**Vacuum glove box with airlock**

**Who and why**
- Research labs handle air-sensitive powders and solvents. They need a chamber that is pumped out, refilled with argon or nitrogen, then worked in through gloves.
- Goods must go in and out without spoiling the gas.

**Space**
- Inside, wall to wall: at least 1.0 m wide and 0.65 m deep at the floor, with 0.75 m headroom.
- Clear view at least 0.9 m wide and 0.3 m high.
- Through the airlock: level boxes up to 170 wide, 200 high and 370 mm long, or one round item 250 mm across.
- Equipment of 600 x 350 mm can be loaded now and then, with some dismantling.
- Total length at most 2.1 m, doors open included.
- Mass under 450 kg.

**Duty**
- Chamber pumped to 1 mbar, airlock to 0.1 mbar; 50 mbar overpressure in use.
- Pressure rise under 5 mbar an hour.
- Gloves stay fitted during pumping and must survive it.
- Airlock doors work one-handed without tools, need under 30 N to move, and stay open by themselves.
- 10 to 40 °C; steel surfaces wiped with ethanol.

**Must fit**
- Latex gloves with 8 in cuffs, for a 210 mm collar.
- Five KF40 and three KF25 ports, ISO 2861.
- Gas hose of 8 mm bore; G1/4 valves and gauge.
- 230 V mains, with 1.5 kW available inside, and a lit work area.
- Pump and gas regulator are the customer's.

**Making it**
- 150 a year; a middle-priced product.
- Our trade is stainless plate work and welding, with a small machine shop.
- No budget for casting, moulding or pressing dies.
- Our brake bends heavy plate no tighter than 1.5 times its thickness.

The designer's answer:

**One bar on every wall**

At 1 mbar the load is practically the full atmosphere, 0.1 MPa. I choose a chamber of 1120 x 740 x 890 mm, so its back alone takes 1.12 x 0.89 m x 101 kPa, about 100 kN. Flat walls are right for a workbench and wrong for vacuum, so the stiffening decides the shell.

Plain thick plate is the simple answer. At 12 mm, a back panel clamped on all edges still sees about 0.4 x 0.1 x 880² / 12² = 215 MPa, and 304 yields at about 210. The extra 6 mm over some 4 m² of skin adds 190 kg and saves only 65 kg of ribs, which takes the box to about 510 kg. That misses both strength and mass.

So I use 6 mm 304 with 50 x 50 x 5 square tube welded outside: three ribs on the back, one on the front, two on the roof, two on the left wall and one on the right. Two skids stiffen the floor and carry the box. The bay below the window is 294 mm clear; as a clamped strip it sees 0.1 x 294² / (2 x 6²) = 120 MPa. A 3 mm skin would see four times that. Between the skids, and between the roof ribs, a 12 mm plate on edge halves the middle bay. The roof's web hangs inside and takes 40 mm of headroom.

Lower front, floor, back and roof are one sheet with three bends of 9 mm radius, 1.5 x 6 as our brake needs, which saves three long corner welds. The side walls close it.

**A window that is also the loading door**

The front leans back 10 degrees above the gloves. The opening is 1005 x 405 mm, in a 12 mm seat plate. The pane carries about 46 kN. Behind it stands a 25 mm mullion. In the centre it would leave two openings of 490 mm, too narrow for the 600 mm equipment; set 200 mm to the left, it leaves one of 690.

Over that bay, a 30 mm acrylic pane bends to about 0.55 x 0.1 x 405² / 30² = 10 MPa. At 20 mm it would be 23, too much for acrylic under lasting load. The thinnest sheet, 26.6 mm, sees 13: to be checked against the maker's creep limit at 40 °C. Two rails and a strut behind the seat keep it flat.

The pane's rim is milled to 25.2 mm, since cast sheet varies in thickness. Twenty-two M8 cap nuts draw an angle frame down on 30 mm spacers, so the spacers set the squeeze: 1.2 mm in a 6 mm NBR gasket, however hard the nuts are tightened.

**Doors that swing in their own plane**

The airlock is a tube of 360 mm bore, 435 mm between its door seats. Each door sits on the outer side of its end, so pumping the airlock presses both shut.

A door hinged outward on its bar, 466 mm from pivot to nose, would reach 1992 mm from the left wall. With the hose loop on the left, that makes about 2.15 m, over the limit. Inside, the same door would sweep the work space. So each door swings up in its own plane, on a bar pivoted at the rear.

The bar drops over a catch pin at the front, and the heads of both pins hold it against outward load. A Tr16 x 4 spindle in a bronze nut pushes the door home. One and a half turns draw it back 6 mm; a 2 mm pitch would need three. Releasing it takes an estimated 4.5 N m. On a handle arm of 125 mm that is 36 N, so the arms reach 180 mm, for 25 N. They stand square to the spindle; tilted outward, the inner ones would catch the right glove. The door is a 16 mm aluminium disc, with a 5 mm silicone O-ring in a dovetail 4 mm deep: 20% squeeze, and the ring stays put when the door lifts. All its screw holes are blind.

If someone pumps the chamber alone, the inner door is pushed off its seat with 0.1013 MPa x π/4 x 377² = 11.3 kN. The bar spans 444 mm between its pins. At 30 mm deep, with the 22 mm nut hole in it, it would reach 465 MPa, close to the yield of 7075 aluminium. The inner bar is therefore 50 mm deep in the middle, which gives 167 MPa. The outer bar stays at 30.

The inner door with its bar weighs about 9.4 kg, centred 219 mm from the pivot. Lifted bare, it needs up to 50 N at the hand and falls shut. A 330 N gas spring on the bar's tail brings this to (18.6 − 15.1 + 0.6 N m) / 0.402 m = 10 N, and holds the door open at 88 degrees. There the spring is fully out, which stops the door about 20 mm short of the spring's upper boss.

**Latex against vacuum**

Gloves cannot stand 1 bar, so each port gets an aluminium cap. It seals on the glove's cuff, which is turned back over the collar. Two knobs start the seal. Hoses join both cap spaces to the chamber through a valve, so the rubber sees equal pressure on both sides. The cap carries the load, 0.1013 MPa x π/4 x 200² = 3.2 kN.

**Mains and low-pressure argon**

Argon at a few millibar breaks down at mains voltage. The lamp therefore stays outside, in a steel hood on the window frame, with its own supply. The sealed inlet feeds only the socket strip inside, and is unplugged before pumping.

Someone will forget to unplug it, so a vacuum switch on the left wall opens at 100 mbar below atmospheric pressure. It works a two-pole contactor on the inlet's cord set, which cuts both live and neutral until the gas is back. If the switch's own plug is left off, the contactor stays open.

**Making and assembling**

At 150 a year everything starts as sheet, plate, tube, angle, bar or a catalogue part. Plate is laser-cut, with holes that locate each fitting by a spigot. Ribs are sawn, with a vent hole so that air escapes during welding. Collars, port stubs, sockets, spindles and hubs are turned; doors, caps and bars are milled. Valves, gauge, gloves, O-rings, gas springs, KF hardware and electrics are bought.

The airlock is welded first, to the right wall. Its 20 mm flange plates are then faced to 16, because welding pulls them out of flat. Next come the shell, ribs and fittings, a leak test and paint. The inner door and its spring go in through the window opening; tray and outer door follow. The socket strip goes in through the window too, before the pane closes it. Then come hood, valves, gloves and caps.

**Check against the brief**

- Inside: met. 1108 wide, 728 deep at the floor, 838 under the roof web. The inner door's handle takes about 190 mm of the width at the right.
- View: height met, 349 below the hood. Width missed as one clear view: it is 1005 overall, but the mullion splits it into 690 and 290. Mullion and strut must go, for a 35 mm pane at 0.67 x 0.1 x 405² / 35² = 9 MPa, or 11 in thin sheet; the rails then have to be worked out anew, and the hood's lower edge cut back to clear the thicker pane.
- Airlock: met. The tray is 197 wide and 417 long inside, with about 239 of height below the open door. A round item has 290 with the tray out, not the full 360 bore.
- Equipment: met, 690 x 405 with hood, frame and pane off.
- Length: met, about 1.85 m; opening a door draws its handle out by only 6 mm.
- Mass: about 384 kg estimated; to be weighed.
- Vacuum, overpressure and pressure rise: to be tested.
- Door force: met for the swing by calculation, 10 N, or 14 with a spring 10% weak. At 88 degrees and 10 °C the weak one gives 0.9 x 0.97 x 330 N x 0.031 m = 8.9 N m against 8.5 of estimated weight, too close to call: weigh the door, then match the spring. Releasing the clamp takes an estimated 4.5 N m, or 4.5 / 0.18 = 25 N on one arm of the handle; that is to be tested. One-handed clamping takes more torque than releasing and must stay under 30 N too, or 5.4 N m. The 4 mm pitch adds 4/π mm x the seal's force, so 0.7 kN is the most, 0.6 N per mm of O-ring. A 20% squeeze probably needs more: a finer thread or softer seal has to be worked out.
- Gloves: protected, if the equalizing valve is open while pumping. Shut, it can burst them, so it needs an interlock with the pump; the hoses' flow has to be worked out too.
- Interfaces: met. Five KF40 and three KF25 ports, G1/4 sockets, tails for 8 mm hose, 210 mm glove collars.
- Power: met, 230 V x 10 A = 2300 W for 1500. Its cut-off by the vacuum switch: to be tested. Light from the 14 W lamp: to be tested.
- Ethanol: met for the bare 304 inside. The pane takes soapy water only. The paint outside isn't shown to stand ethanol; a resistant one must be specified.
- 10 to 40 °C: to be tested.
- Price: not costed; to be done before release.

Weak spots still open: the shell's margin against yield is about 1.4, and small corners at the rib ends probably reach yield, so their fatigue has to be worked out for a number of pumpings that the buyer must give. Pumping the chamber alone may make the inner door leak; its bar must be deepened if it bends by more than the O-ring's 1 mm squeeze.

The gravest is overfilling. There is no relief valve, so filling relies on the customer's regulator and on watching the gauge, which reads the airlock. Chamber and airlock each need one, set just above 50 mbar and sized for the regulator's full flow. The brief gives no figure for that flow; the buyer has to set a limit before the valves can be chosen.

To the buyer: the model that follows still has the divided window, and no relief valves. It can't be released until both, and the open points above, are put right.

design.py (build123d, millimetres) builds the pieces and their assembly, and ends with product, the parts list, where each made piece names the folder of its shop programs. Its other words: bodies: what moves as one, the first standing still; joins: how the copies of a body hold; joints: a tree, each at 0 in the pose drawn; after: joints that move first; holds_by: the pair that keeps a setting, or hand, or load; lifts_off: kept on by its weight, or free to be pulled out; loose: taken away before the rest moves; stops: copies that meet at the end of a range; loops: pins that close a linkage; followers: pushed along until they touch; springs: their two ends; cables: drawn only; order: each copy with the way it comes from, and how far; show: about six seconds of the product at work; comes_out: pulls right out; slings: cloth or cord fast to two bodies; in_place: wound, tied or threaded where it sits; yearly: how many are made in a year; spec: the ratings, loads, sizes and flows of such a product. Part 1 of 3:

FILE: design.py
"""Vacuum glove box with airlock."""
from math import atan2, ceil, cos, degrees, dist, radians, sin, sqrt, tan

from build123d import *


# Shell
LENGTH, DEPTH, HEIGHT = 1120, 740, 890
WALL = 6  # under full vacuum the panels dish 2 mm at 150 MPa
BEND_R = 9  # the least for this plate
INSIDE_L = LENGTH - 2 * WALL
RIB, RIB_R = 50, 8  # square tube for ribs and skids
RIB_WALL, RIB_CAP = 5, 3
VENT = 3  # lets the air out of a capped rib while it is welded
WEB_L, WEB_T, WEB_D, WEB_END, WEB_TAPER = 610, 12, 40, 10, 200  # halve the middle bays of floor and roof
WELD_GAP, STEP = 0.2, 2  # on the diameter: a fitting's play in the wall, and the shoulder that sets it square
FLOOR, ROOF, KNEE, SLOPE = RIB, RIB + HEIGHT, 410, 10  # the front leans back above the knee
SLOPE_L = (ROOF - KNEE) / cos(radians(SLOPE))
BROW = (ROOF - KNEE) * tan(radians(SLOPE))  # y of the roof's front edge
MID = LENGTH / 2
SKID_X = (MID - 265, MID + 265)  # the roof ribs and the KF25 ports are in line with the skids
ROOF_RIB_L = 650
BACK_RIB_Z, FRONT_RIB_Z, SIDE_RIB_Z = (262, 508, 742), 375, 678
SIDE_RIB_Y = 42  # where the upper side ribs end
UPPER_RISE = degrees(atan2(SIDE_RIB_Z - BACK_RIB_Z[1], DEPTH - SIDE_RIB_Y))
LOWER_RISE = degrees(atan2(FRONT_RIB_Z - BACK_RIB_Z[0], DEPTH))
UPPER_RIB_L = (DEPTH - SIDE_RIB_Y) / cos(radians(UPPER_RISE)) - RIB_CAP
LOWER_RIB_L = DEPTH / cos(radians(LOWER_RISE))

# Window, about the middle of its frame
FRAME_H, FRAME_RIM, FRAME_UP = 520, 40, 267  # its middle lies so far up the slope
SEAT_T = 12
OPENING, MULLION_W, MULLION_X = (1005, 405), 25, -200
RAIL_L, RAIL_T, RAIL_D, RAIL_Y = 1060, 12, 50, 220  # behind the seat, to keep it flat under vacuum
RAIL_END, RAIL_TAPER = (100, 12), 100  # the low end lets the inner bar swing past
STRUT_W, STRUT_D, STRUT_L = 20, 30, 2 * RAIL_Y - RAIL_T  # behind the mullion, from rail to rail
PANE, PANE_T, PANE_R = (1062, 462), 30, 10
GASKET_T, GASKET_SQUEEZE, GASKET_W = 6, 1.2, 42  # 50 Shore A
MULLION_PAD_T = 5  # the pane lies on it
SPACER_BORE, SPACER_D, SPACER_L = 10, 14, 30  # the nuts draw the frame on to these, which sets the squeeze
PANE_RIM, PANE_RIM_T = 14, SPACER_L - GASKET_T + GASKET_SQUEEZE  # milled, under the thinnest cast sheet (26.6)
FRAME_LEG, FRAME_T = 30, 5  # angle; its leg stands on the gasket's margin, so that it does not tilt
FRAME_D = SPACER_L + FRAME_T
STUD_COLUMNS, STUD_ROWS, STUD_HOLE, WASHER_T = 8, 5, 10, 1.6
STUDS = [((LENGTH - FRAME_RIM) * (i / (STUD_COLUMNS - 1) - 0.5), (FRAME_H - FRAME_RIM) * (j / (STUD_ROWS - 1) - 0.5))
         for i in range(STUD_COLUMNS) for j in range(STUD_ROWS) if i in (0, STUD_COLUMNS - 1) or j in (0, STUD_ROWS - 1)]
SLEEVES = [(x, y) for x, y in STUDS if y == 0 or 200 < abs(x) < 300]  # keep the pane's edge off the spacers

# Lamp hood: y up from the frame's top edge, z out from the seat
HOOD_T, HOOD_R = 1.2, 1.5
HOOD_H, HOOD_OUT, HOOD_LIP = 114, 131, 7
HOOD_BACK = FRAME_D + 1  # the hood's ends bear on the frame if it is leant on
HOOD_BEVEL = (45, 30)
HOOD_SECTION = [(HOOD_T, HOOD_LIP), (HOOD_T, HOOD_OUT), (HOOD_BEVEL[0] - HOOD_H, HOOD_OUT),
                (-HOOD_H, HOOD_OUT - HOOD_BEVEL[1]), (-HOOD_H, HOOD_BACK + 4)]  # clear of the thickest pane
HOOD_SCREW_X, HOOD_SCREW_Z, HOOD_SCREW_M, HOOD_HOLE = (-450, -150, 150, 450), 16, 3, 4
SWITCH_AT, SWITCH_HOLE, SWITCH_TAB = (486, -38), 20, 5.5
BUSH_AT, BUSH_HOLE, BUSH_FLATS, CORD = (513, 94), 11.1, 10, 6
LAMP_L, LAMP_W, LAMP_H, LAMP_Z, LAMP_PITCH = 860, 24, 30, 80, 890
HOOD_EARTH = (485, 55)

# Rocker switch, about the rocker's pivot: a sprung plunger rides over the ridge of the contact blade and tips it
ROCKER_TIP, ROCKER_N = 10, 4  # to either side, and the operating force
ROCKER_T, ROCKER_STEM_D, ROCKER_STEM_L = 7, 5, 7.5
TRUNNION_D, TRUNNION_L, SWITCH_PLAY = 2, 18.6, 0.1  # the rocker's pivots take the spring's push
BLADE_Z, BLADE_ARM, BLADE_W, BLADE_T, BLADE_FLANK, BLADE_TIP = -10, 6.5, 4, 0.5, 15, 5
PLUNGER_D, PLUNGER_L, PLUNGER_LIFT = 3, 6, 0.7
CLICK_WIRE, CLICK_D, CLICK_FREE, CLICK_FITTED, CLICK_RATE = 0.35, 2.8, 9, 6, 1.3  # the plunger's coil spring
TAB_W, TAB_T, TAB_END = 4.8, 0.8, -22  # for 4.8 mm push-on receptacles
BLADE_SLOPE = radians(BLADE_FLANK + BLADE_TIP)  # of the arm that is down
WELL_W, WELL_L, WELL_STEP = ROCKER_STEM_D + 1, 2 * BLADE_ARM + 1, 0.5  # the step lets the other arm land on the contact alone
WELL_Z = BLADE_Z - BLADE_ARM * sin(BLADE_SLOPE)  # the blade's idle arm lies on this floor while the lamp is off
CONTACT_Z = BLADE_Z - SWITCH_TAB * tan(BLADE_SLOPE)
PLUNGER_Z = (BLADE_Z * cos(BLADE_SLOPE) + BLADE_T + PLUNGER_D / 2) / cos(BLADE_SLOPE + radians(ROCKER_TIP)) - PLUNGER_D / 2 + PLUNGER_L  # its back

# Airlock; each door is drawn with z out of its seat and x along its bar, toward the pivot
LOCK_BORE, LOCK_L, LOCK_Y, LOCK_Z, LOCK_OUT = 360, 435, 303, 336, 406
LOCK_WALL = 6  # keeps the flanges from twisting under the door clamps
LOCK_D = LOCK_BORE + 2 * LOCK_WALL
LOCK_HOLE, LAND_W = LOCK_D + 3, 30  # a rolled tube is not quite round; it lies on two lands to be welded
ROLL_GAP = 0.5  # more room in the tube's holes, which close on the bore side as it is rolled
FLANGE_PLATE, FLANGE_T = 20, 16  # faced and tapped after the airlock is welded
TUBE_L = LOCK_L - 2 * FLANGE_T
SEAT_X = (LENGTH + LOCK_OUT, LENGTH + LOCK_OUT - LOCK_L)  # outer, inner
RING_D, RING_T = 420, 8  # in halves, which are drawn on to the tube and welded
TRAY_L, TRAY_W, TRAY_H, TRAY_T, TRAY_R, CORNER_GAP = 420, 200, 15, 1.5, 1.5, 0.4  # slides on the bore and lifts out
TRAY_BEND = TRAY_R + TRAY_T
TRAY_Z = LOCK_Z - TRAY_BEND - sqrt((LOCK_BORE / 2 - TRAY_BEND) ** 2 - (TRAY_W / 2 - TRAY_BEND) ** 2)
GAUGE_X, DRAIN_X, PUMP_X = 1322, 1267, 1411
DOOR_D, DOOR_T, DOOR_EDGE = 396, 16, 1.5
DOOR_SEAL, CORD_D, GROOVE_DEEP = 372, 5, 4  # O-rings of 50 Shore A, squeezed 20 %
GROOVE_W, GROOVE_ANGLE, GROOVE_LIP, DROP_HOLE = 8.5, 60, 0.5, 10  # dovetail with broken lips, and the hole that its cutter goes in by
BAR_TILT, PIVOT = 23, 222  # the catch lies opposite the pivot
SWING = 88  # leaves 20 mm to the gas spring's boss, and a way 290 across through the bore
EAR_W = 44
STUD_D, STUD_L, LEAD_IN = 32, 56, 2.5  # chamfers on stud and pin guide the bar between them
PIN_D, PIN_HEAD, PIN_SLOT, PIN_THREAD_L, BAR_PLAY = 15.95, 10, 3, 18, 0.5
BAR_H, BAR_T, BAR_NOSE, BAR_TAIL = 40, 30, 244, 282
BAR_Z = STUD_L + BAR_PLAY
BAR_TOP = BAR_Z + BAR_T
BELLY, BELLY_L = 20, 400  # deepens the inner bar, which takes 11 kN if the chamber alone is pumped
NOTCH_W, BEARING_BORE, BEARING_D = 18, 16, 22
BEARING_EDGE = 0.4  # the bush's chamfer clears the radius under the pin's head
LEAF_T, LEAF_CUT = 10, ((218, BAR_H / 2), (BAR_TAIL, -14))  # the tail is cut back for the gas spring
SPINDLE_M, SPINDLE_PITCH, SPINDLE_ROOT, SPINDLE_TURNS = 16, 4, 11.5, 1.5
NUT_ROOT = 16.5  # ISO 2904: the nut's thread clears the spindle's crests
PAD_D, PAD_T, HEAD_T, SHANK_D, TENON_D, TENON_L = 28, 2, 6, 20, 11, 24
RETAINER_D, RETAINER_T, RETAINER_PCD, RETAINER_SINK, SWIVEL_PLAY = 56, 12, 42, 5.5, 0.15
RETAINER_BORES = (5.5, 9.5)  # for M5 socket screws
RETAINER_HOLES = [(RETAINER_PCD / 2 * cos(radians(a)), RETAINER_PCD / 2 * sin(radians(a))) for a in (45, 135, 225, 315)]
NUT_M, NUT_PITCH, NUT_D, NUT_T, NUT_FLATS = 22, 1.5, 38, 10, 34
HUB_Z, HUB_D, HUB_L, CROSS_PIN, CROSS_PIN_Z = 102, 40, 56, 4, 12
SPOKE_D, SPOKE_L, SPOKE_Z = 12, 150, 46  # the balls stand 180 from the axis; square to it, the inner ones pass the glove
SPOKE_HOLE, SPOKE_SEAT, SPOKE_THREAD_L = 12.3, 8, 13  # welded into the hub; the ball screws on
SPOKES = [Rot(0, 0, a) * Pos(HUB_D / 2, 0, SPOKE_Z) * Rot(0, 90, 0) for a in (0, 90, 180, 270)]
BALL_D, BALL_H = 25, 22.5

# Gas spring: fully out when the door is open
SPRING_L, SPRING_STROKE, SPRING_N = 415, 150, 330  # ordered to length and force
SPRING_TUBE, SPRING_BODY, SPRING_ROD, SPRING_BALL, SPRING_RISE, SPRING_END = 22, 200, 10, 13, 13, 24
SPRING_EYE = (270, 9)  # on the bar's tail
SPRING_Z = BAR_TOP - LEAF_T - SPRING_RISE


def spring_foot(lift):
    """y and z of the lower ball with the door lifted so far."""
    point = Vector(PIVOT, 0).rotate(Axis.Z, BAR_TILT) + Vector(SPRING_EYE[0] - PIVOT, SPRING_EYE[1]).rotate(Axis.Z, BAR_TILT - lift)
    return LOCK_Y + point.X, LOCK_Z + point.Y


ANCHOR_Y = 563
ANCHOR_Z = spring_foot(SWING)[1] + sqrt(SPRING_L ** 2 - (ANCHOR_Y - spring_foot(SWING)[0]) ** 2)
SPRING_SHUT = dist(spring_foot(0), (ANCHOR_Y, ANCHOR_Z))
POST_W, POST_T, POST_L = 40, 12, 565
ARM_L, ARM_R, ARM_BACK = 90, 3, 1  # its face lies behind the door's seat, so that the door swings past
BOSS_D = 18
INNER_BOSS_D, ANCHOR_PLATE = 25, (60, 8, 240)  # the plate spreads the inner spring's load into the wall
BOSS_L = SPRING_Z - SPRING_RISE + ARM_BACK
INNER_BOSS_X = LENGTH - WALL - ANCHOR_PLATE[1]
INNER_BOSS_L = SPRING_Z - SPRING_RISE + INNER_BOSS_X - SEAT_X[1]

# Glove ports, with z out of the front wall
PORT_X, PORT_Z = (MID - 290, MID + 290), 200
COLLAR_BORE, COLLAR_D, COLLAR_L, COLLAR_EDGE = 190, 210, 31, 0.8  # for 8 in gloves
COLLAR_LEAD = 2  # where the sleeve is dragged over the inner edge
BEAD_Z, BEAD_D, BEAD_DEEP, GLOVE_T = 9, 8, 2, 1
BAND_Z, BAND_W, BAND_TURN = 16, 12, 53
CAP_D, CAP_T, CAP_EDGE, CAP_SEAL, CAP_BARB = 226, 14, 1, 195, 82
CAP_SPIGOT_D, CAP_SPIGOT_L = COLLAR_BORE - 2 * GLOVE_T - 0.6, 6  # centres the cap in the cuff and carries it
CAP_Z = COLLAR_L + GLOVE_T
CROSSBAR_L, CROSSBAR_W, CROSSBAR_T, CROSSBAR_Z = 284, 40, 8, CAP_Z + CAP_T
CAP_POST_X, CAP_POST_D, CAP_POST_PEG, CAP_SCREW_X = 127, 22, 12, 88
CAP_POST_L = CROSSBAR_Z - 1  # stops short, so that the knobs always press the cap on the cuff
KNOB_D, KNOB_T, KNOB_NECK, KNOB_THREAD_L = 38, 12, (16, 5), 20
GRIP_D, GRIP_L, GRIP_THREAD_L = 14, 30, 16

# ISO 2861 flanges: outside, recess, tube, bore, O-ring's bore
KF = {40: (55, 41.2, 44.5, 40, 42), 25: (40, 26.2, 28, 24, 28)}
KF_EDGE, KF_BACK, KF_RECESS, KF_GAP, KF_OUT, BLANK_T, JAW_LUG = 3, 15, 2.5, 3.9, 32, 5, 8
BACK_KF40_X, BACK_KF40_Z, BACK_KF25_Z = (MID - 285, MID, MID + 285), 132, 851
RIGHT_KF, LEFT_KF = (640, 842), (90, 146)

# Valves and gauge: ISO 228 G1/4; cap barbs: G1/8
G14, G14_PITCH, G18, G18_PITCH = 13.157, 1.337, 9.728, 0.907
SOCKET_D, SOCKET_BORE, SOCKET_OUT, SOCKET_THREAD_L = 20, 11.8, 25, 14
RIGHT_VALVES, LEFT_VALVE = ((498, 127), (597, 127)), (212, 146)
VALVE_W, VALVE_L, VALVE_BORE, VALVE_BALL, VALVE_NECK, VALVE_TAIL = 22, 28, 6, 12, 24, 36
BALL_SEAT_D, BALL_SEAT_FACE, BALL_SEAT_BACK = 12.7, 3.3, 7.5  # a PTFE ring on each side of the ball
SEAT_SPRING, SEAT_SPRING_N = (6.2, 12.5, 0.59), 293  # disc spring DIN 2093 B 12.5 behind the outer seat: bore, outside and fitted height (0.85 free)
VALVE_TORQUE, VALVE_GRIP = 300, 30  # N mm to break away, and where the fingers take the lever
ADAPTER_L, GAUGE_D, GAUGE_C, GAUGE_FACE = 15, 60, 40, 13
HOSE_D, HOSE_BORE, TAIL_L, HOSE_STOP, BARB_HEX, TEE_HUB = 15, 8, 22, 2, 5, 8.5

# Wiring
INLET_AT, GLAND_M, GLAND_IN = (511, 146), 20, 24  # feeds only the socket strip, and is unplugged before pumping
COUPLER_AT, COUPLER_D, COUPLER_L = (66, 138), 15, 42  # the lamp's own supply, which stays outside the chamber
VACUUM_SWITCH_AT = (400, 146)  # cuts the inlet's supply if the chamber is pumped with the cord set in
PLATE_D, PLATE_T = 20, 1.5  # base of the M4 weld studs
TERMINAL_T, LOCK_WASHER_T = 0.8, 0.9  # on the earth studs
STRIP_AT, STRIP_L, STRIP_PITCH, EARTH_AT, FOOT_T = (511, 230), 250, 274, (580, 146), 3

# Depths of blind threads
BLIND = 9.5  # those that must not break through a door or a cap
STUD_THREAD_L, BOSS_THREAD_L = PIN_THREAD_L + 3, LEAF_T + 3
CAP_POST_THREAD_L = KNOB_THREAD_L - CROSSBAR_T + 3

UP, DOWN = (Align.CENTER, Align.CENTER, Align.MIN), (Align.CENTER, Align.CENTER, Align.MAX)
CUT = Mode.SUBTRACT
COARSE = {3: 0.5, 4: 0.7, 5: 0.8, 6: 1, 8: 1.25, 12: 1.75}
TAP_DRILL = {3: 2.5, 5: 4.2, 6: 5, 8: 6.8, 12: 10.2}
DRILL_POINT = 140


# Features that many pieces share

def disc(d, z0, z1, mode=Mode.ADD):
    with Locations((0, 0, (z0 + z1) / 2)):
        Cylinder(d / 2, abs(z1 - z0), mode=mode)


def ring(bore, d, z0, z1, mode=Mode.ADD):
    add(turned((bore / 2, z0), (d / 2, z0), (d / 2, z1), (bore / 2, z1)), mode=mode)


def rim(part, d, z):
    """The round edge of this diameter at this height."""
    return [e for e in part.edges().filter_by(GeomType.CIRCLE) if abs(2 * e.radius - d) < 1e-3 and abs(e.arc_center.Z - z) < 1e-3]


def turned(*points):
    with BuildPart() as body:
        with BuildSketch(Plane.XZ):
            Polygon(*points, align=None)
        revolve(axis=Axis.Z)
    return body.part


def relief(d, pitch):
    """Diameter and width of the groove that a thread runs out in."""
    return d - min(1.5 * pitch, pitch + 1), ceil(1.5 * pitch)


def screw_end(d, length, pitch=None, lead=None):
    """A male thread from a shoulder at z = 0 downward."""
    pitch = pitch or COARSE[d]
    (neck, width), lead = relief(d, pitch), lead or 0.7 * pitch
    return turned((0, 0), (neck / 2, 0), (neck / 2, -width), (d / 2, -width), (d / 2, lead - length), (d / 2 - lead, -length), (0, -length))


def drilled(m, deep):
    """Depth of the tap drill under a blind thread."""
    return deep + 1.6 * COARSE[m]


def tapped(m, deep):
    """A blind tapped hole from z = 0 downward, as a cutter."""
    r, floor = TAP_DRILL[m] / 2, -drilled(m, deep)
    return turned((0, 1), (m / 2, 1), (m / 2, -deep), (r, -deep), (r, floor), (0, floor - r / tan(radians(DRILL_POINT / 2))))


def hexagon(flats, z0, z1):
    with BuildPart() as body:
        with BuildSketch(Plane.XY.offset(z0)):
            RegularPolygon(flats / 2, 6, major_radius=False)
        extrude(amount=z1 - z0)
    return body.part


def hose_tail(z):
    """Four barbs for 8 mm hose, from z upward."""
    r, pitch = HOSE_BORE / 2, TAIL_L / 5
    teeth = [p for k in range(1, 5) for p in ((r - 0.1, z + k * pitch), (r + 0.5, z + k * pitch))]
    return turned((0, z), (r - 0.1, z), *teeth, (r - 0.1, z + TAIL_L), (0, z + TAIL_L))


# Shell

ROOF_EDGE = BROW + SEAT_T * cos(radians(SLOPE))
WRAP_SECTION = [(0, KNEE - WALL * tan(radians(SLOPE))), (0, FLOOR), (DEPTH, FLOOR), (DEPTH, ROOF), (ROOF_EDGE, ROOF)]
BACK_PORTS = [(40, x, BACK_KF40_Z) for x in BACK_KF40_X] + [(25, x, BACK_KF25_Z) for x in SKID_X]
KF_HOLE, SOCKET_HOLE = {size: KF[size][2] - STEP + WELD_GAP for size in KF}, SOCKET_D - STEP + WELD_GAP
BACK_HOLES = [(KF_HOLE[size], x, z) for size, x, z in BACK_PORTS]
FRONT_HOLES = [(d + WELD_GAP, x + off, PORT_Z) for x in PORT_X for d, off in ((CAP_POST_PEG, -CAP_POST_X), (COLLAR_D - STEP, 0), (CAP_POST_PEG, CAP_POST_X))]


def make_shell_wrap():
    """Lower front, floor, back and roof, bent from one sheet."""
    with BuildPart() as wrap:
        with BuildSketch(Plane.YZ.offset(WALL)):
            with BuildLine():
                FilletPolyline(*WRAP_SECTION, radius=BEND_R + WALL)
                knee, brow = WRAP_SECTION[0][1], (ROOF_EDGE, ROOF - WALL)
                FilletPolyline((WALL, knee), (WALL, FLOOR + WALL), (DEPTH - WALL, FLOOR + WALL), (DEPTH - WALL, ROOF - WALL), brow, radius=BEND_R)
                Line((0, knee), (WALL, knee))
                Line(WRAP_SECTION[-1], brow)
            make_face()
        extrude(amount=INSIDE_L, dir=(1, 0, 0))
        for y, holes in ((0, FRONT_HOLES), (DEPTH, BACK_HOLES)):
            for d, x, z in holes:
                with Locations(Location((x, y, z), (90, 0, 0))):
                    Cylinder(d / 2, 3 * WALL, mode=CUT)
    return wrap.part


def side_wall(*holes):
    with BuildPart() as wall:
        with BuildSketch() as outline:
            Polygon((0, FLOOR), (DEPTH, FLOOR), (DEPTH, ROOF), (BROW, ROOF), (0, KNEE), align=None)
            fillet([v for v in outline.vertices() if v.Y < FLOOR + 1 or v.X > DEPTH - 1], BEND_R + WALL)
            for d, at in holes:
                with Locations(at):
                    Circle(d / 2, mode=CUT)
        extrude(amount=WALL)
    return wall.part


def make_left_wall():
    return side_wall((KF_HOLE[40], LEFT_KF), (SOCKET_HOLE, LEFT_VALVE), (SOCKET_HOLE, VACUUM_SWITCH_AT), (GLAND_M + WELD_GAP, INLET_AT))


def make_right_wall():
    with BuildPart() as wall:
        add(side_wall((KF_HOLE[40], RIGHT_KF), *[(SOCKET_HOLE, at) for at in RIGHT_VALVES]))
        with BuildSketch(Pos(LOCK_Y, LOCK_Z)):
            Circle(LOCK_HOLE / 2)
            with PolarLocations(LOCK_D / 2, 2, 225, 180):
                Rectangle(LAND_W, LAND_W, mode=CUT)
            Circle((LOCK_D + WELD_GAP) / 2)
        extrude(amount=WALL, mode=CUT)
    return wall.part


def stiffener(thickness, *edge):
    """A plate on edge; the points give half of its free edge, from the end to the middle."""
    with BuildPart() as plate:
        with BuildSketch() as outline:
            Polygon((0, 0), (edge[0][0], 0), *edge, align=None)
            mirror(about=Plane.YZ)
            fillet(outline.vertices().filter_by(lambda v: v.Y > 1 and abs(v.X) > 1), 8)
        extrude(amount=thickness)
    return plate.part


def make_panel_web():
    return stiffener(WEB_T, (WEB_L / 2, WEB_END), (WEB_L / 2 - WEB_TAPER, WEB_D), (0, WEB_D))


# Ribs: length of the tube, and the mitres at its ends
RIBS = {"skid": (DEPTH - 2 * RIB_CAP, 0, 0), "roof": (ROOF_RIB_L - 2 * RIB_CAP, 0, 0),
        "high": (LENGTH - 2 * RIB_CAP, 0, 0), "middle": (LENGTH + 2 * RIB - 2 * RIB_CAP, 0, 0),
        "low": (LENGTH + RIB - 2 * RIB_CAP, 0, 0),
        "upper": (UPPER_RIB_L, UPPER_RISE, 0), "lower": (LOWER_RIB_L, LOWER_RISE, LOWER_RISE)}


def rib(kind):
    length, start, end = RIBS[kind]
    with BuildPart() as tube:
        with BuildSketch(Plane.YZ.offset(-RIB)):
            RectangleRounded(RIB, RIB, RIB_R)
            RectangleRounded(RIB - 2 * RIB_WALL, RIB - 2 * RIB_WALL, RIB_R - RIB_WALL, mode=CUT)
        extrude(amount=length + 2 * RIB)
        split(bisect_by=Plane((0, 0, 0), z_dir=(1, 0, -tan(radians(start)))))
        split(bisect_by=Plane((length, 0, 0), z_dir=(-1, 0, tan(radians(end)))))
        with Locations((length / 2, 0, -RIB / 2)):
            Cylinder(VENT / 2, 3 * RIB_WALL, mode=CUT)
    return tube.part


def make_skid():
    return rib("skid")


def make_roof_rib():
    return rib("roof")


def make_high_rib():
    return rib("high")


def make_middle_rib():
    return rib("middle")


def make_low_rib():
    return rib("low")


def make_upper_side_rib():
    return rib("upper")


def make_lower_side_rib():
    return rib("lower")


def make_rib_cap():
    with BuildPart() as cap:
        with BuildSketch():
            RectangleRounded(RIB, RIB, RIB_R)
        extrude(amount=RIB_CAP)
    return cap.part


# Window

def make_window_seat():
    with BuildPart() as seat:
        with BuildSketch():
            with Locations((0, SLOPE_L / 2 - FRAME_UP)):
                Rectangle(INSIDE_L, SLOPE_L)
            for side in (-1, 1):
                outer, inner = side * OPENING[0] / 2, MULLION_X + side * MULLION_W / 2
                with Locations(((outer + inner) / 2, 0)):
                    RectangleRounded(abs(outer - inner), OPENING[1], SEAT_T / 2, mode=CUT)
        extrude(amount=SEAT_T)
    return seat.part


def make_window_strut():
    with BuildPart() as strut:
        Box(STRUT_W, STRUT_L, STRUT_D)
    return strut.part


def make_window_rail():
    x, (run, low) = RAIL_L / 2, RAIL_END
    return stiffener(RAIL_T, (x, low), (x - run, low), (x - run - RAIL_TAPER, RAIL_D), (0, RAIL_D))


def make_window_gasket():
    with BuildPart() as gasket:
        with BuildSketch():
            Rectangle(LENGTH, FRAME_H)
            RectangleRounded(LENGTH - 2 * GASKET_W, FRAME_H - 2 * GASKET_W, GASKET_T, mode=CUT)
            with Locations(*STUDS):
                Circle(SPACER_D / 2 + 0.5, mode=CUT)
        extrude(amount=GASKET_T)
    return gasket.part


def make_mullion_pad():
    with BuildPart() as pad:
        Box(MULLION_W, OPENING[1], MULLION_PAD_T, align=UP)
    return pad.part


def make_pane():
    with BuildPart() as pane:
        with BuildSketch():
            RectangleRounded(*PANE, PANE_R)
        extrude(amount=PANE_RIM_T)
        with BuildSketch():
            RectangleRounded(PANE[0] - 2 * PANE_RIM, PANE[1] - 2 * PANE_RIM, PANE_R / 2)
        extrude(amount=PANE_T)
    return pane.part


# Lengths of the frame: overall, places of the studs, places of the hood's screws
STUD_X, STUD_Y = [sorted({stud[i] for stud in STUDS}) for i in (0, 1)]
FRAME_BARS = {"top": (LENGTH, STUD_X, HOOD_SCREW_X), "bottom": (LENGTH, STUD_X, ()), "side": (FRAME_H, STUD_Y, ())}


def frame_bar(kind):
    """Mitred angle; its outer edge is the x axis, y runs toward the pane and z toward the seat."""
    length, studs, screws = FRAME_BARS[kind]
    with BuildPart() as bar:
        with BuildSketch(Plane.YZ):
            Rectangle(FRAME_RIM, FRAME_T, align=Align.MIN)
            Rectangle(FRAME_T, FRAME_LEG, align=Align.MIN)
        extrude(amount=length, both=True)
        for side in (-1, 1):
            split(bisect_by=Plane((side * length / 2, 0, 0), z_dir=(-side, -1, 0)))
        with Locations(*[(x, FRAME_RIM / 2) for x in studs]):
            Cylinder(STUD_HOLE / 2, 3 * FRAME_T, mode=CUT)
        for x in screws:
            with Locations(Location((x, 0, FRAME_D - HOOD_SCREW_Z), (90, 0, 0))):
                Cylinder(HOOD_SCREW_M / 2, 3 * FRAME_T, mode=CUT)
    return bar.part


def make_frame_top():
    return frame_bar("top")


def make_frame_bottom():
    return frame_bar("bottom")


def make_frame_side():
    return frame_bar("side")


def make_hood():
    with BuildPart() as hood:
        with BuildSketch(Plane.YZ):
            with BuildLine():
                FilletPolyline(*HOOD_SECTION, radius=HOOD_R + HOOD_T)
                offset(amount=HOOD_T, side=Side.LEFT)
            make_face()
        extrude(amount=MID - HOOD_T, both=True)
        with BuildSketch(Plane.XZ):
            with Locations(BUSH_AT):
                Circle(BUSH_HOLE / 2)
                Rectangle(2 * BUSH_HOLE, BUSH_FLATS, mode=Mode.INTERSECT)
            with Locations(*[(x, HOOD_SCREW_Z) for x in HOOD_SCREW_X]):
                Circle(HOOD_HOLE / 2)
        extrude(amount=2 * HOOD_T, both=True, mode=CUT)
        with Locations((*SWITCH_AT, HOOD_OUT)):
            Cylinder(SWITCH_HOLE / 2, 3 * HOOD_T, mode=CUT)
    return hood.part


def make_hood_end():
    with BuildPart() as end:
        with BuildSketch() as outline:
            Polygon((HOOD_T, HOOD_BACK), *HOOD_SECTION[1:-1], (-HOOD_H, HOOD_BACK), align=None)
            fillet(outline.vertices(), HOOD_R + HOOD_T)
        extrude(amount=HOOD_T)
    return end.part


# Airlock

TUBE_X = SEAT_X[1] + FLANGE_T
TUBE_HOLES = [(SOCKET_HOLE + ROLL_GAP, GAUGE_X, 1), (SOCKET_HOLE + ROLL_GAP, DRAIN_X, -1), (KF_HOLE[25] + ROLL_GAP, PUMP_X, -1)]  # size, place, top or bottom


def make_airlock_tube():
    with BuildPart() as tube:
        with BuildSketch(Plane.YZ):
            Circle(LOCK_D / 2)
            Circle(LOCK_BORE / 2, mode=CUT)
        extrude(amount=TUBE_L)
        for d, x, side in TUBE_HOLES:
            with Locations((x - TUBE_X, 0, side * LOCK_BORE / 2)):
                Cylinder(d / 2, 4 * LOCK_WALL, mode=CUT)
    return tube.part


def make_wall_ring():
    with BuildPart() as collar:
        with BuildSketch():
            Circle(RING_D / 2)
            Circle((LOCK_D + WELD_GAP) / 2, mode=CUT)
            split(bisect_by=Plane.YZ)
        extrude(amount=RING_T)
    return collar.part


def tray_lip(half, ear):
    """One side of the tray, bent up at y = 0; its flat part runs on by an ear to close the corner."""
    with BuildPart() as lip:
        with BuildSketch(Plane.YZ):
            with Locations((0, TRAY_BEND)):
                Circle(TRAY_BEND)
                Circle(TRAY_R, mode=CUT)
                Rectangle(TRAY_H, TRAY_H, align=(Align.MIN, Align.MAX), mode=Mode.INTERSECT)
        extrude(amount=half, both=True)
        with Locations((0, TRAY_R + TRAY_T / 2, TRAY_BEND)):
            Box(2 * (half + ear), TRAY_T, TRAY_H - TRAY_BEND, align=UP)
    return lip.part


TRAY_FLAT, TRAY_EARS = (TRAY_L / 2 - TRAY_BEND, TRAY_W / 2 - TRAY_BEND), (TRAY_BEND, TRAY_R - CORNER_GAP)


def make_airlock_tray():
    (x, y), (long_ear, short_ear) = TRAY_FLAT, TRAY_EARS
    with BuildPart() as tray:
        Box(2 * x, 2 * y, TRAY_T, align=UP)
        for turn in (0, 180):
            add(Rot(0, 0, turn) * Pos(0, y) * tray_lip(x, long_ear))
            add(Rot(0, 0, turn + 90) * Pos(0, x) * tray_lip(y, short_ear))
    return tray.part


def airlock_flange_outline():
    with BuildSketch() as outline:
        Circle(DOOR_D / 2)
        RectangleRounded(2 * PIVOT + EAR_W, EAR_W, 5)
        Circle(LOCK_BORE / 2, mode=CUT)
    return outline.sketch


def make_airlock_flange():
    with BuildPart() as flange:
        extrude(airlock_flange_outline(), amount=FLANGE_T)
        with Locations((PIVOT, 0), (-PIVOT, 0)):
            Hole(6)  # M12
    return flange.part


def make_door_stud():
    with BuildPart() as stud:
        disc(STUD_D, 0, STUD_L)
        chamfer(rim(stud, STUD_D, STUD_L), LEAD_IN)
        add(screw_end(12, FLANGE_T - 1))
        add(Pos(0, 0, STUD_L) * tapped(12, STUD_THREAD_L), mode=CUT)
    return stud.part


def make_spring_post():
    with BuildPart() as post:
        Box(POST_W, POST_T, POST_L, align=DOWN)
    return post.part


def make_spring_arm():
    with BuildPart() as arm:
        with BuildSketch(Plane.XZ):
            RectangleRounded(POST_W, POST_W, ARM_R)
        extrude(amount=-ARM_L)
    return arm.part


def make_anchor_plate():
    with BuildPart() as plate:
        Box(*ANCHOR_PLATE)
    return plate.part


def spring_boss(d, length):
    with BuildPart() as boss:
        disc(d, 0, length)
        chamfer(rim(boss, d, length), 1)
        add(Pos(0, 0, length) * tapped(8, BOSS_THREAD_L), mode=CUT)
    return boss.part


def make_spring_boss():
    return spring_boss(BOSS_D, BOSS_L)


def make_inner_spring_boss():
    return spring_boss(INNER_BOSS_D, INNER_BOSS_L)


# Doors; the inner one repeats the outer

GROOVE_MOUTH = GROOVE_W / 2 - GROOVE_DEEP / tan(radians(GROOVE_ANGLE))  # half of it


def seal_groove(bore):
    """A dovetail: its mouth is narrower than the cord, so the O-ring stays in."""
    r, floor = (bore + CORD_D) / 2, GROOVE_W / 2
    for (top, bottom), deep in (((GROOVE_MOUTH, floor), GROOVE_DEEP), ((GROOVE_MOUTH + GROOVE_LIP, GROOVE_MOUTH), GROOVE_LIP)):
        add(turned((r - top, 0), (r + top, 0), (r + bottom, deep), (r - bottom, deep)), mode=CUT)
    with Locations((r, 0)):
        disc(DROP_HOLE, 0, GROOVE_DEEP, CUT)


def make_door():
    with BuildPart() as door:
        disc(DOOR_D, 0, DOOR_T)
        chamfer(rim(door, DOOR_D, DOOR_T), DOOR_EDGE)
        seal_groove(DOOR_SEAL)
        with Locations(*[(x, y, DOOR_T) for x, y in RETAINER_HOLES]):
            add(tapped(5, BLIND), mode=CUT)
    return door.part


def make_thrust_pad():
    with BuildPart() as pad:
        disc(PAD_D, 0, PAD_T)
    return pad.part


def make_retainer():
    with BuildPart() as retainer:
        disc(RETAINER_D, 0, RETAINER_T)
        chamfer(rim(retainer, RETAINER_D, RETAINER_T), 1)
        disc(PAD_D + SWIVEL_PLAY, 0, PAD_T + HEAD_T + SWIVEL_PLAY, CUT)
        disc(SHANK_D + SWIVEL_PLAY, 0, RETAINER_T, CUT)
        with Locations(*[(x, y, RETAINER_T) for x, y in RETAINER_HOLES]):
            CounterBoreHole(RETAINER_BORES[0] / 2, RETAINER_BORES[1] / 2, RETAINER_SINK)
    return retainer.part


SPINDLE_Z = DOOR_T + PAD_T
SHOULDER = BAR_Z - SPINDLE_TURNS * SPINDLE_PITCH - SPINDLE_Z  # stops on the nut when the door is drawn back
SPINDLE_TOP = HUB_Z - SPINDLE_Z


def make_spindle():
    with BuildPart() as spindle:
        disc(PAD_D, 0, HEAD_T)
        disc(SHANK_D, 0, SHOULDER)
        add(Pos(0, 0, SHOULDER) * Rot(180, 0, 0) * screw_end(SPINDLE_M, SPINDLE_TOP - SHOULDER, SPINDLE_PITCH, (SPINDLE_M - SPINDLE_ROOT) / 2))
        disc(TENON_D - 0.04, SPINDLE_TOP, SPINDLE_TOP + TENON_L)
        chamfer(rim(spindle, PAD_D, 0) + rim(spindle, TENON_D - 0.04, SPINDLE_TOP + TENON_L), 0.5)
        with Locations(Location((0, 0, SPINDLE_TOP + CROSS_PIN_Z), (90, 0, 0))):
            Cylinder(CROSS_PIN / 2, HUB_D, mode=CUT)
    return spindle.part


def make_spindle_nut():
    with BuildPart() as nut:
        disc(NUT_D, 0, NUT_T)
        chamfer(rim(nut, NUT_D, NUT_T), 1)
        Box(2 * NUT_D, NUT_FLATS, NUT_T, align=UP, mode=Mode.INTERSECT)  # spanner flats
        add(screw_end(NUT_M, BAR_T, NUT_PITCH))
        disc(SPINDLE_M, -BAR_T, NUT_T, CUT)
    return nut.part


def make_hub():
    r = HUB_D / 2
    with BuildPart() as hub:
        add(turned((0, 0), (r - 1, 0), (r, 1), (r, HUB_L - 1), (r - 1, HUB_L), (0, HUB_L)))
        disc(TENON_D, 0, TENON_L + 2, CUT)
        with Locations(Location((0, 0, CROSS_PIN_Z), (90, 0, 0))):
            Cylinder(CROSS_PIN / 2, 2 * HUB_D, mode=CUT)
        with Locations(*SPOKES):
            disc(SPOKE_HOLE, -SPOKE_SEAT, 1, CUT)
    return hub.part


def make_spoke():
    with BuildPart() as spoke:
        disc(SPOKE_D, -SPOKE_SEAT, SPOKE_L)
        add(Pos(0, 0, SPOKE_L) * Rot(180, 0, 0) * screw_end(8, SPOKE_THREAD_L))
    return spoke.part


def door_bar(hand, belly=0):
    (x0, y0), (x1, y1) = LEAF_CUT
    with BuildPart() as bar:
        with BuildSketch():
            with Locations(((BAR_TAIL - BAR_NOSE) / 2, 0)):
                Rectangle(BAR_NOSE + BAR_TAIL, BAR_H)
            with Locations((-PIVOT, hand * (PIN_D - BAR_H) / 2)):
                SlotOverall(BAR_H, NOTCH_W, rotation=90, mode=CUT)  # drops over the catch pin
            with Locations((PIVOT, 0)):
                Circle(BEARING_D / 2, mode=CUT)
            with Locations((SPRING_EYE[0], hand * SPRING_EYE[1])):
                Circle(4, mode=CUT)  # M8
        extrude(amount=BAR_T)
        if belly:
            Box(BELLY_L, BAR_H, belly, align=DOWN)
        Hole(NUT_M / 2)
        with Locations((-PIVOT, -hand * BAR_H / 2, 0)):
            Box(NOTCH_W, BAR_H / 2, BAR_T, align=UP, mode=CUT)
        with BuildSketch():
            Polygon(*[(x0, hand * y0), (x1, hand * y1), (x1, hand * y0)][::hand], align=None)
        extrude(amount=BAR_T - LEAF_T, dir=(0, 0, 1), mode=CUT)
    return bar.part


def make_outer_bar():
    return door_bar(1)


def make_inner_bar():
    return door_bar(-1, BELLY)


def make_bar_pin():
    top = BAR_PLAY + BAR_T + PIN_HEAD
    with BuildPart() as pin:
        disc(STUD_D, top - PIN_HEAD, top)
        chamfer(rim(pin, STUD_D, top), 1.5)
        chamfer(rim(pin, STUD_D, top - PIN_HEAD), LEAD_IN)
        disc(PIN_D, 0, top)
        add(screw_end(12, PIN_THREAD_L))
        with Locations((0, 0, top)):
            Box(PIN_SLOT, 2 * STUD_D, PIN_SLOT, align=DOWN, mode=CUT)
    return pin.part


# Glove ports

def make_glove_collar():
    with BuildPart() as collar:
        disc(COLLAR_D, 0, COLLAR_L)
        disc(COLLAR_D - STEP, -WALL, 0)
        disc(COLLAR_BORE, -WALL, COLLAR_L, CUT)
        chamfer(collar.edges().group_by(Axis.Z)[-1], COLLAR_EDGE)
        chamfer(rim(collar, COLLAR_BORE, -WALL), COLLAR_LEAD)
        ring(COLLAR_D - 2 * BEAD_DEEP, COLLAR_D + 1, BEAD_Z - BEAD_D / 2, BEAD_Z + BEAD_D / 2, CUT)
    return collar.part


def make_cap_post():
    with BuildPart() as post:
        disc(CAP_POST_D, 0, CAP_POST_L)
        disc(CAP_POST_PEG, -WALL, 0)
        chamfer(rim(post, CAP_POST_D, CAP_POST_L), 1)
        add(Pos(0, 0, CAP_POST_L) * tapped(8, CAP_POST_THREAD_L), mode=CUT)
    return post.part


def make_port_cap():
    with BuildPart() as cap:
        disc(CAP_D, 0, CAP_T)
        disc(CAP_SPIGOT_D, -CAP_SPIGOT_L, 0)
        chamfer(rim(cap, CAP_D, CAP_T) + rim(cap, CAP_SPIGOT_D, -CAP_SPIGOT_L), CAP_EDGE)
        seal_groove(CAP_SEAL)
        with Locations((CAP_SCREW_X, 0, CAP_T), (-CAP_SCREW_X, 0, CAP_T)):
            add(tapped(5, BLIND), mode=CUT)
        add(Pos(0, 0, CAP_T) * tapped(6, BLIND), mode=CUT)
        with Locations((0, -CAP_BARB, CAP_T)):
            Hole(G18 / 2)
    return cap.part


def make_crossbar():
    with BuildPart() as bar:
        with BuildSketch():
            RectangleRounded(CROSSBAR_L, CROSSBAR_W, 4)
            Circle(6.6 / 2, mode=CUT)
            for d, x in ((5.8, CAP_SCREW_X), (10, CAP_POST_X)):
                with Locations((x, 0), (-x, 0)):
                    Circle(d / 2, mode=CUT)
        extrude(amount=CROSSBAR_T)
    return bar.part


def make_cap_grip():
    with BuildPart() as grip:
        disc(GRIP_D, 0, GRIP_L)
        chamfer(rim(grip, GRIP_D, GRIP_L), 1.5)
        add(screw_end(6, GRIP_THREAD_L))
    return grip.part


def make_cap_knob():
    with BuildPart() as knob:
        disc(KNOB_D, KNOB_NECK[1], KNOB_NECK[1] + KNOB_T)  # knurled
        chamfer(knob.edges().filter_by(GeomType.CIRCLE), 1.5)
        disc(KNOB_NECK[0], 0, KNOB_NECK[1])
        add(screw_end(8, KNOB_THREAD_L))
    return knob.part


# Ports

def kf_flange(size, neck, length):
    """The sealing face lies on z = 0, the taper and the neck below it."""
    d, recess = KF[size][:2]
    back = KF_EDGE + (d - neck) / 2 * tan(radians(KF_BACK))
    with BuildPart() as flange:
        add(turned((0, 0), (0, -length), (neck / 2, -length), (neck / 2, -back), (d / 2, -KF_EDGE), (d / 2, 0)))
        disc(recess, -KF_RECESS, 0, CUT)
    return flange.part


def kf_stub(size):
    with BuildPart() as stub:
        add(kf_flange(size, KF[size][2], KF_OUT))
        disc(KF[size][2] - STEP, -KF_OUT - WALL, -KF_OUT)
        Hole(KF[size][3] / 2)
    return stub.part


def make_kf40_stub():
    return kf_stub(40)


def make_kf25_stub():
    return kf_stub(25)


def make_valve_socket():
    with BuildPart() as socket:
        disc(SOCKET_D, 0, SOCKET_OUT)
        disc(SOCKET_D - STEP, -WALL, 0)
        chamfer(rim(socket, SOCKET_D, SOCKET_OUT), 0.5)
        disc(SOCKET_BORE, -WALL, SOCKET_OUT, CUT)
        disc(G14, SOCKET_OUT - SOCKET_THREAD_L, SOCKET_OUT, CUT)
    return socket.part


# Bought parts

def make_kf_blank(size):
    return kf_flange(size, KF[size][2], BLANK_T + 0.5)


def make_centring_ring(size):
    with BuildPart() as centre:
        disc(KF[size][1] - 0.2, -4, 4)
        disc(KF[size][4] + 0.2, -KF_GAP / 2, KF_GAP / 2)
        Hole(KF[size][1] / 2 - 1.2)
    return centre.part


def clamp_bolt_at(size):
    return Pos(JAW_LUG, KF[size][0] / 2 + 12) * Rot(0, 90, 0)


def make_kf_jaw(size):
    """One half of a clamp ring, with its lug above and its hinge below."""
    r, inner = KF[size][0] / 2, KF[size][2] / 2 + 1.5
    flank = [(x, KF_GAP / 2 + KF_EDGE + (r - x) * tan(radians(KF_BACK))) for x in (inner, r + 1)]
    with BuildPart() as jaw:
        disc(2 * r + 14, -9, 9)
        chamfer(jaw.edges().filter_by(GeomType.CIRCLE), 2)
        with Locations((0, r + 11)):
            Box(2 * JAW_LUG, 14, 13)
        with Locations((0, -r - 8)):
            Cylinder(JAW_LUG, 13)
        disc(2 * inner, -9, 9, CUT)
        add(turned(*flank, *[(x, -z) for x, z in flank[::-1]]), mode=CUT)
        split(bisect_by=Plane.YZ)
        Box(2, 2 * r + 40, 20, align=(Align.CENTER, Align.MIN, Align.CENTER), mode=CUT)
        with Locations(clamp_bolt_at(size)):
            Cylinder(2.7, 4 * JAW_LUG, mode=CUT)
    return jaw.part


def make_clamp_bolt():
    with BuildPart() as bolt:
        disc(5, -2 * JAW_LUG, 16)
        disc(8, -2 * JAW_LUG - 3, -2 * JAW_LUG)
    return bolt.part


def make_wing_nut():
    with BuildPart() as nut:
        Cone(5, 4, 6, align=UP)
        with Locations((7.5, 0, 7), (-7.5, 0, 7)):
            Cylinder(5, 2.2, rotation=(90, 0, 0))
        disc(5, 0, 14, CUT)
    return nut.part


def make_o_ring(bore, cord=CORD_D):
    with BuildPart() as seal:
        Torus((bore + cord) / 2, cord / 2)
    return seal.part


def make_weld_stud(m, length):
    with BuildPart() as stud:
        disc(m, 0, length)
        chamfer(rim(stud, m, length), 0.6 * COARSE[m])
    return stud.part


def make_plate_stud():
    with BuildPart() as stud:
        add(make_weld_stud(4, 10))
        disc(PLATE_D, 0, PLATE_T)
    return stud.part


def make_washer(bore, d, t):
    with BuildPart() as washer:
        Cylinder(d / 2, t, align=UP)
        Hole(bore / 2)
    return washer.part


def make_cap_nut():
    with BuildPart() as nut:
        add(hexagon(13, 0, 6.4))
        disc(12.3, 0, 16)
        fillet(rim(nut, 12.3, 16), 6)
        disc(8, 0, 9.6, CUT)
    return nut.part


def make_nut(m, flats, height):
    with BuildPart() as nut:
        add(hexagon(flats, 0, height))
        Hole(m / 2)
    return nut.part


def make_screw(m, length, head, height, round_off):
    with BuildPart() as screw:
        disc(head, 0, height)
        fillet(rim(screw, head, height), round_off)
        disc(m, -length, 0)
        add(hexagon(0.6 * m, height / 2, height), mode=CUT)
    return screw.part


def make_bearing_bush():
    with BuildPart() as bush:
        Cylinder((BEARING_D + 0.045) / 2, BAR_T, align=UP)  # s7, in an H7 bore
        Hole(BEARING_BORE / 2)
        chamfer(bush.edges().filter_by(GeomType.CIRCLE), BEARING_EDGE)
    return bush.part


def make_cross_pin():
    with BuildPart() as pin:
        Cylinder(CROSS_PIN / 2, 36)  # as driven in; free, it is slotted and 0.5 larger
        Hole(CROSS_PIN / 2 - 0.8)
    return pin.part


def make_ball_knob():
    with BuildPart() as ball:
        with Locations((0, 0, BALL_H - BALL_D / 2)):
            Sphere(BALL_D / 2)
        split(bisect_by=Plane.XY)
        disc(8, 0, 15.5, CUT)
    return ball.part


def make_ball_stud():
    """The ball's middle is the origin, the thread points to -z."""
    with BuildPart() as stud:
        Sphere(SPRING_BALL / 2)
        disc(7, -SPRING_RISE, 0)
        add(hexagon(11, -SPRING_RISE, 4.5 - SPRING_RISE))
        disc(8, -SPRING_RISE - LEAF_T, -SPRING_RISE)
    return stud.part

def spring_end():
    with BuildPart() as socket:
        disc(20, -4, 9)
        fillet(rim(socket, 20, 9), 5)
        with Locations(Location((0, 0, 0), (0, 90, 0))):
            disc(12, 8, SPRING_END)
        Sphere(SPRING_BALL / 2 + 0.1, mode=CUT)
    return socket.part


def make_gas_spring_tube():
    with BuildPart() as tube:
        disc(SPRING_TUBE, SPRING_END, SPRING_END + SPRING_BODY)
        fillet(tube.edges().filter_by(GeomType.CIRCLE), 2.5)
        with Locations((0, 0, SPRING_END + SPRING_BODY - 22)):
            Torus(SPRING_TUBE / 2 + 1, 2, mode=CUT)  # rolled in behind the rod's guide
        disc(SPRING_TUBE - 4, SPRING_END + 6, SPRING_END + SPRING_BODY - 20, CUT)
        disc(SPRING_ROD + 0.1, SPRING_END + 6, SPRING_END + SPRING_BODY, CUT)
        add(Rot(0, -90, 0) * spring_end())
    return tube.part


def make_gas_spring_rod():
    piston = SPRING_L - SPRING_END - SPRING_BODY + 20  # meets the tube's guide at full extension
    with BuildPart() as rod:
        disc(SPRING_ROD, SPRING_END, piston)
        disc(SPRING_TUBE - 4.1, piston, piston + 10)
        add(Rot(0, -90, 0) * spring_end())
    return rod.part


def make_valve_body():
    """Flow along z, stem along y; the tail screws in behind the seats, and is drawn as one with the body."""
    with BuildPart() as body:
        Box(VALVE_W, VALVE_W, VALVE_L, align=UP)
        chamfer(body.edges().filter_by(Axis.Z), 1.5)
        disc(G14, -10, 0)
        add(hexagon(17, VALVE_L, VALVE_TAIL))
        add(hose_tail(VALVE_TAIL))
        disc(VALVE_BORE, -10, VALVE_TAIL + TAIL_L, CUT)
        disc(BALL_SEAT_D, VALVE_L / 2 - BALL_SEAT_BACK, VALVE_L / 2 + BALL_SEAT_BACK + SEAT_SPRING[2], CUT)
        with Locations(Location((0, 0, VALVE_L / 2), (-90, 0, 0))):
            disc(13, VALVE_W / 2, VALVE_NECK)
            disc(5.1, 0, VALVE_NECK, CUT)
    return body.part


def make_ball_seat():
    """The ball's middle is the origin."""
    with BuildPart() as seat:
        ring(VALVE_BORE, BALL_SEAT_D, BALL_SEAT_FACE, BALL_SEAT_BACK)
        Sphere(VALVE_BALL / 2, mode=CUT)
    return seat.part


def make_valve_handle():
    """Stem along z; the bore lies along the lever."""
    with BuildPart() as handle:
        with BuildSketch(Plane.XY.offset(36)):
            with Locations((10, 0)):
                SlotOverall(66, 11)
        extrude(amount=7)
        disc(17, VALVE_NECK + 0.3, 43)
        disc(5, 0, 30)
        Sphere(VALVE_BALL / 2)
        Cylinder(VALVE_BORE / 2, 2 * VALVE_BALL, rotation=(0, 90, 0), mode=CUT)
    return handle.part


def make_gauge_adapter():
    with BuildPart() as adapter:
        add(hexagon(19, 0, ADAPTER_L))
        disc(G14, -10, 0)
        disc(G14, ADAPTER_L - 12, ADAPTER_L, CUT)
        Hole(3)
    return adapter.part


DIAL = Plane((0, -GAUGE_FACE, GAUGE_C), (1, 0, 0), (0, -1, 0))


def make_gauge_case():
    with BuildPart() as case:
        with Locations(DIAL.location):
            disc(GAUGE_D - 2, -23, 5)
            disc(GAUGE_D, -1, 5)
            disc(GAUGE_D - 5, 0, 5, CUT)
            with Locations((-4, -12), (4, 4)):
                disc(6, -24.5, -23)  # screws of the movement
        Box(14, 14, 13, align=UP)
        disc(G14, -11, 0)
        disc(2.5, -11, 2, CUT)
    return case.part


def make_gauge_dial():
    with BuildPart() as dial:
        with BuildSketch():
            Circle(GAUGE_D / 2 - 2.6)
            with PolarLocations(0.38 * GAUGE_D, 26, -45, 270, endpoint=True):
                Rectangle(4, 0.6, mode=CUT)
        extrude(amount=0.5)
    return dial.part


def make_gauge_pointer():
    with BuildPart() as pointer:
        with BuildSketch():
            Circle(3)
            Polygon((-1.5, -8), (1.5, -8), (0.3, 22), (-0.3, 22), align=None)
        extrude(amount=0.5)
    return pointer.part


def glove_hand(inset):
    """Palm, fingers and thumb, so far under their skin."""
    with BuildPart() as hand:
        with Locations((0, 0, -270)):
            Box(36 - 2 * inset, 104 - 2 * inset, 110 - 2 * inset)
        fillet(hand.edges(), 13 - inset)
        for y, z, turn, length in ((-36, -300, -5, 75), (-12, -300, -2, 95), (12, -300, 2, 102), (36, -300, 5, 92), (30, -245, 45, 75)):
            with Locations(Location((0, y, z), (turn, 0, 0))):
                disc(21 - 2 * inset, -length, 0)
                with Locations((0, 0, -length)):
                    Sphere(10.5 - inset)
    return hand.part


def make_glove():
    """The cuff is turned back over the collar; the gathered sleeve and the hand lie in the chamber."""
    t, out, bore, root = GLOVE_T, COLLAR_D / 2, COLLAR_BORE / 2, COLLAR_D / 2 - BEAD_DEEP
    folds, wrist = [(bore - 1.5 * k - 22 * (k % 2), -15 - 9 * k) for k in range(1, 22)], -290
    with BuildPart() as glove:
        add(turned((0, CAP_Z), (0, wrist), *folds[::-1], (bore, -15), (bore, COLLAR_L), (out, COLLAR_L), (out, BEAD_Z), (out + t, BEAD_Z), (out + t, CAP_Z)))
        with Locations((0, 0, BEAD_Z)):
            Torus(root + BEAD_D / 2, BEAD_D / 2 - 0.05)
        add(glove_hand(0))
        add(turned((0, CAP_Z), (0, wrist + 5 * t), *[(r - 2.5 * t, z) for r, z in folds[::-1]], (bore - t, -14), (bore - t, CAP_Z)), mode=CUT)
        add(glove_hand(t), mode=CUT)
    return glove.part


def make_band_clamp(bore, width, worm):
    with BuildPart() as band:
        disc(bore + 1.4, 0, width)
        with Locations(Location((bore / 2 + worm / 2, 0, width / 2), (90, 0, 0))):
            Cylinder(worm / 2, 2 * worm)
            Cylinder(worm / 3, 3 * worm)
        disc(bore, 0, width, CUT)
    return band.part


def make_hose_barb():
    with BuildPart() as barb:
        add(hexagon(17, 0, BARB_HEX))
        disc(G18, -7, 0)
        add(hose_tail(BARB_HEX))
        disc(HOSE_D - 0.4, BARB_HEX, BARB_HEX + HOSE_STOP)
        Hole(3)
    return barb.part


TEE_ARMS = [Rot(0, 90, 0), Rot(0, -90, 0), Rot(-90, 0, 0)]


def make_hose_tee():
    with BuildPart() as tee:
        Box(2 * TEE_HUB, 2 * TEE_HUB, 11)
        with Locations(*TEE_ARMS):
            add(hose_tail(TEE_HUB))
        Cylinder(3, 2 * (TEE_HUB + TAIL_L), rotation=(0, 90, 0), mode=CUT)
        with Locations(TEE_ARMS[2]):
            disc(5.5, 0, TEE_HUB + TAIL_L, CUT)
    return tee.part


def make_hose(start, via, end):
    """Pushed over the tails that stand on start and end."""
    a, b = Plane(start), Plane(end)
    a1, b1 = a.origin + a.z_dir * (TAIL_L + 2), b.origin + b.z_dir * (TAIL_L + 2)
    with BuildPart() as hose:
        with BuildLine():
            Line(a.offset(HOSE_STOP).origin, a1)
            Spline(a1, *via, b1, tangents=(a.z_dir, -b.z_dir), tangent_scalars=(1, 1))
            Line(b1, b.offset(HOSE_STOP).origin)
        with BuildSketch(a.offset(HOSE_STOP)):
            Circle(HOSE_D / 2)
            Circle(HOSE_BORE / 2, mode=CUT)
        sweep()
    return hose.part


def make_power_inlet():
    with BuildPart() as inlet:
        disc(26, 4, 20)  # its screw cap is on
        chamfer(rim(inlet, 26, 20), 2)
        with PolarLocations(15, 8):
            disc(7, 7, 20, CUT)  # finger flutes
        disc(32, 0, 4)
        ring(22.1, 28.6, 0, 2, CUT)  # groove for the O-ring
        disc(GLAND_M, -14, 0)
        disc(16, -GLAND_IN, -14)  # the pins are potted on to the cable
    return inlet.part


def make_lamp_coupler():
    with BuildPart() as coupler:
        disc(COUPLER_D, 0, COUPLER_L - 10)
        chamfer(coupler.edges().filter_by(GeomType.CIRCLE), 1)
        disc(CORD + 4, 0, COUPLER_L)  # cord grip
        disc(COUPLER_D - 3, 0, 9, CUT)
        with PolarLocations(3.2, 3):
            disc(2, 2, 9)
    return coupler.part
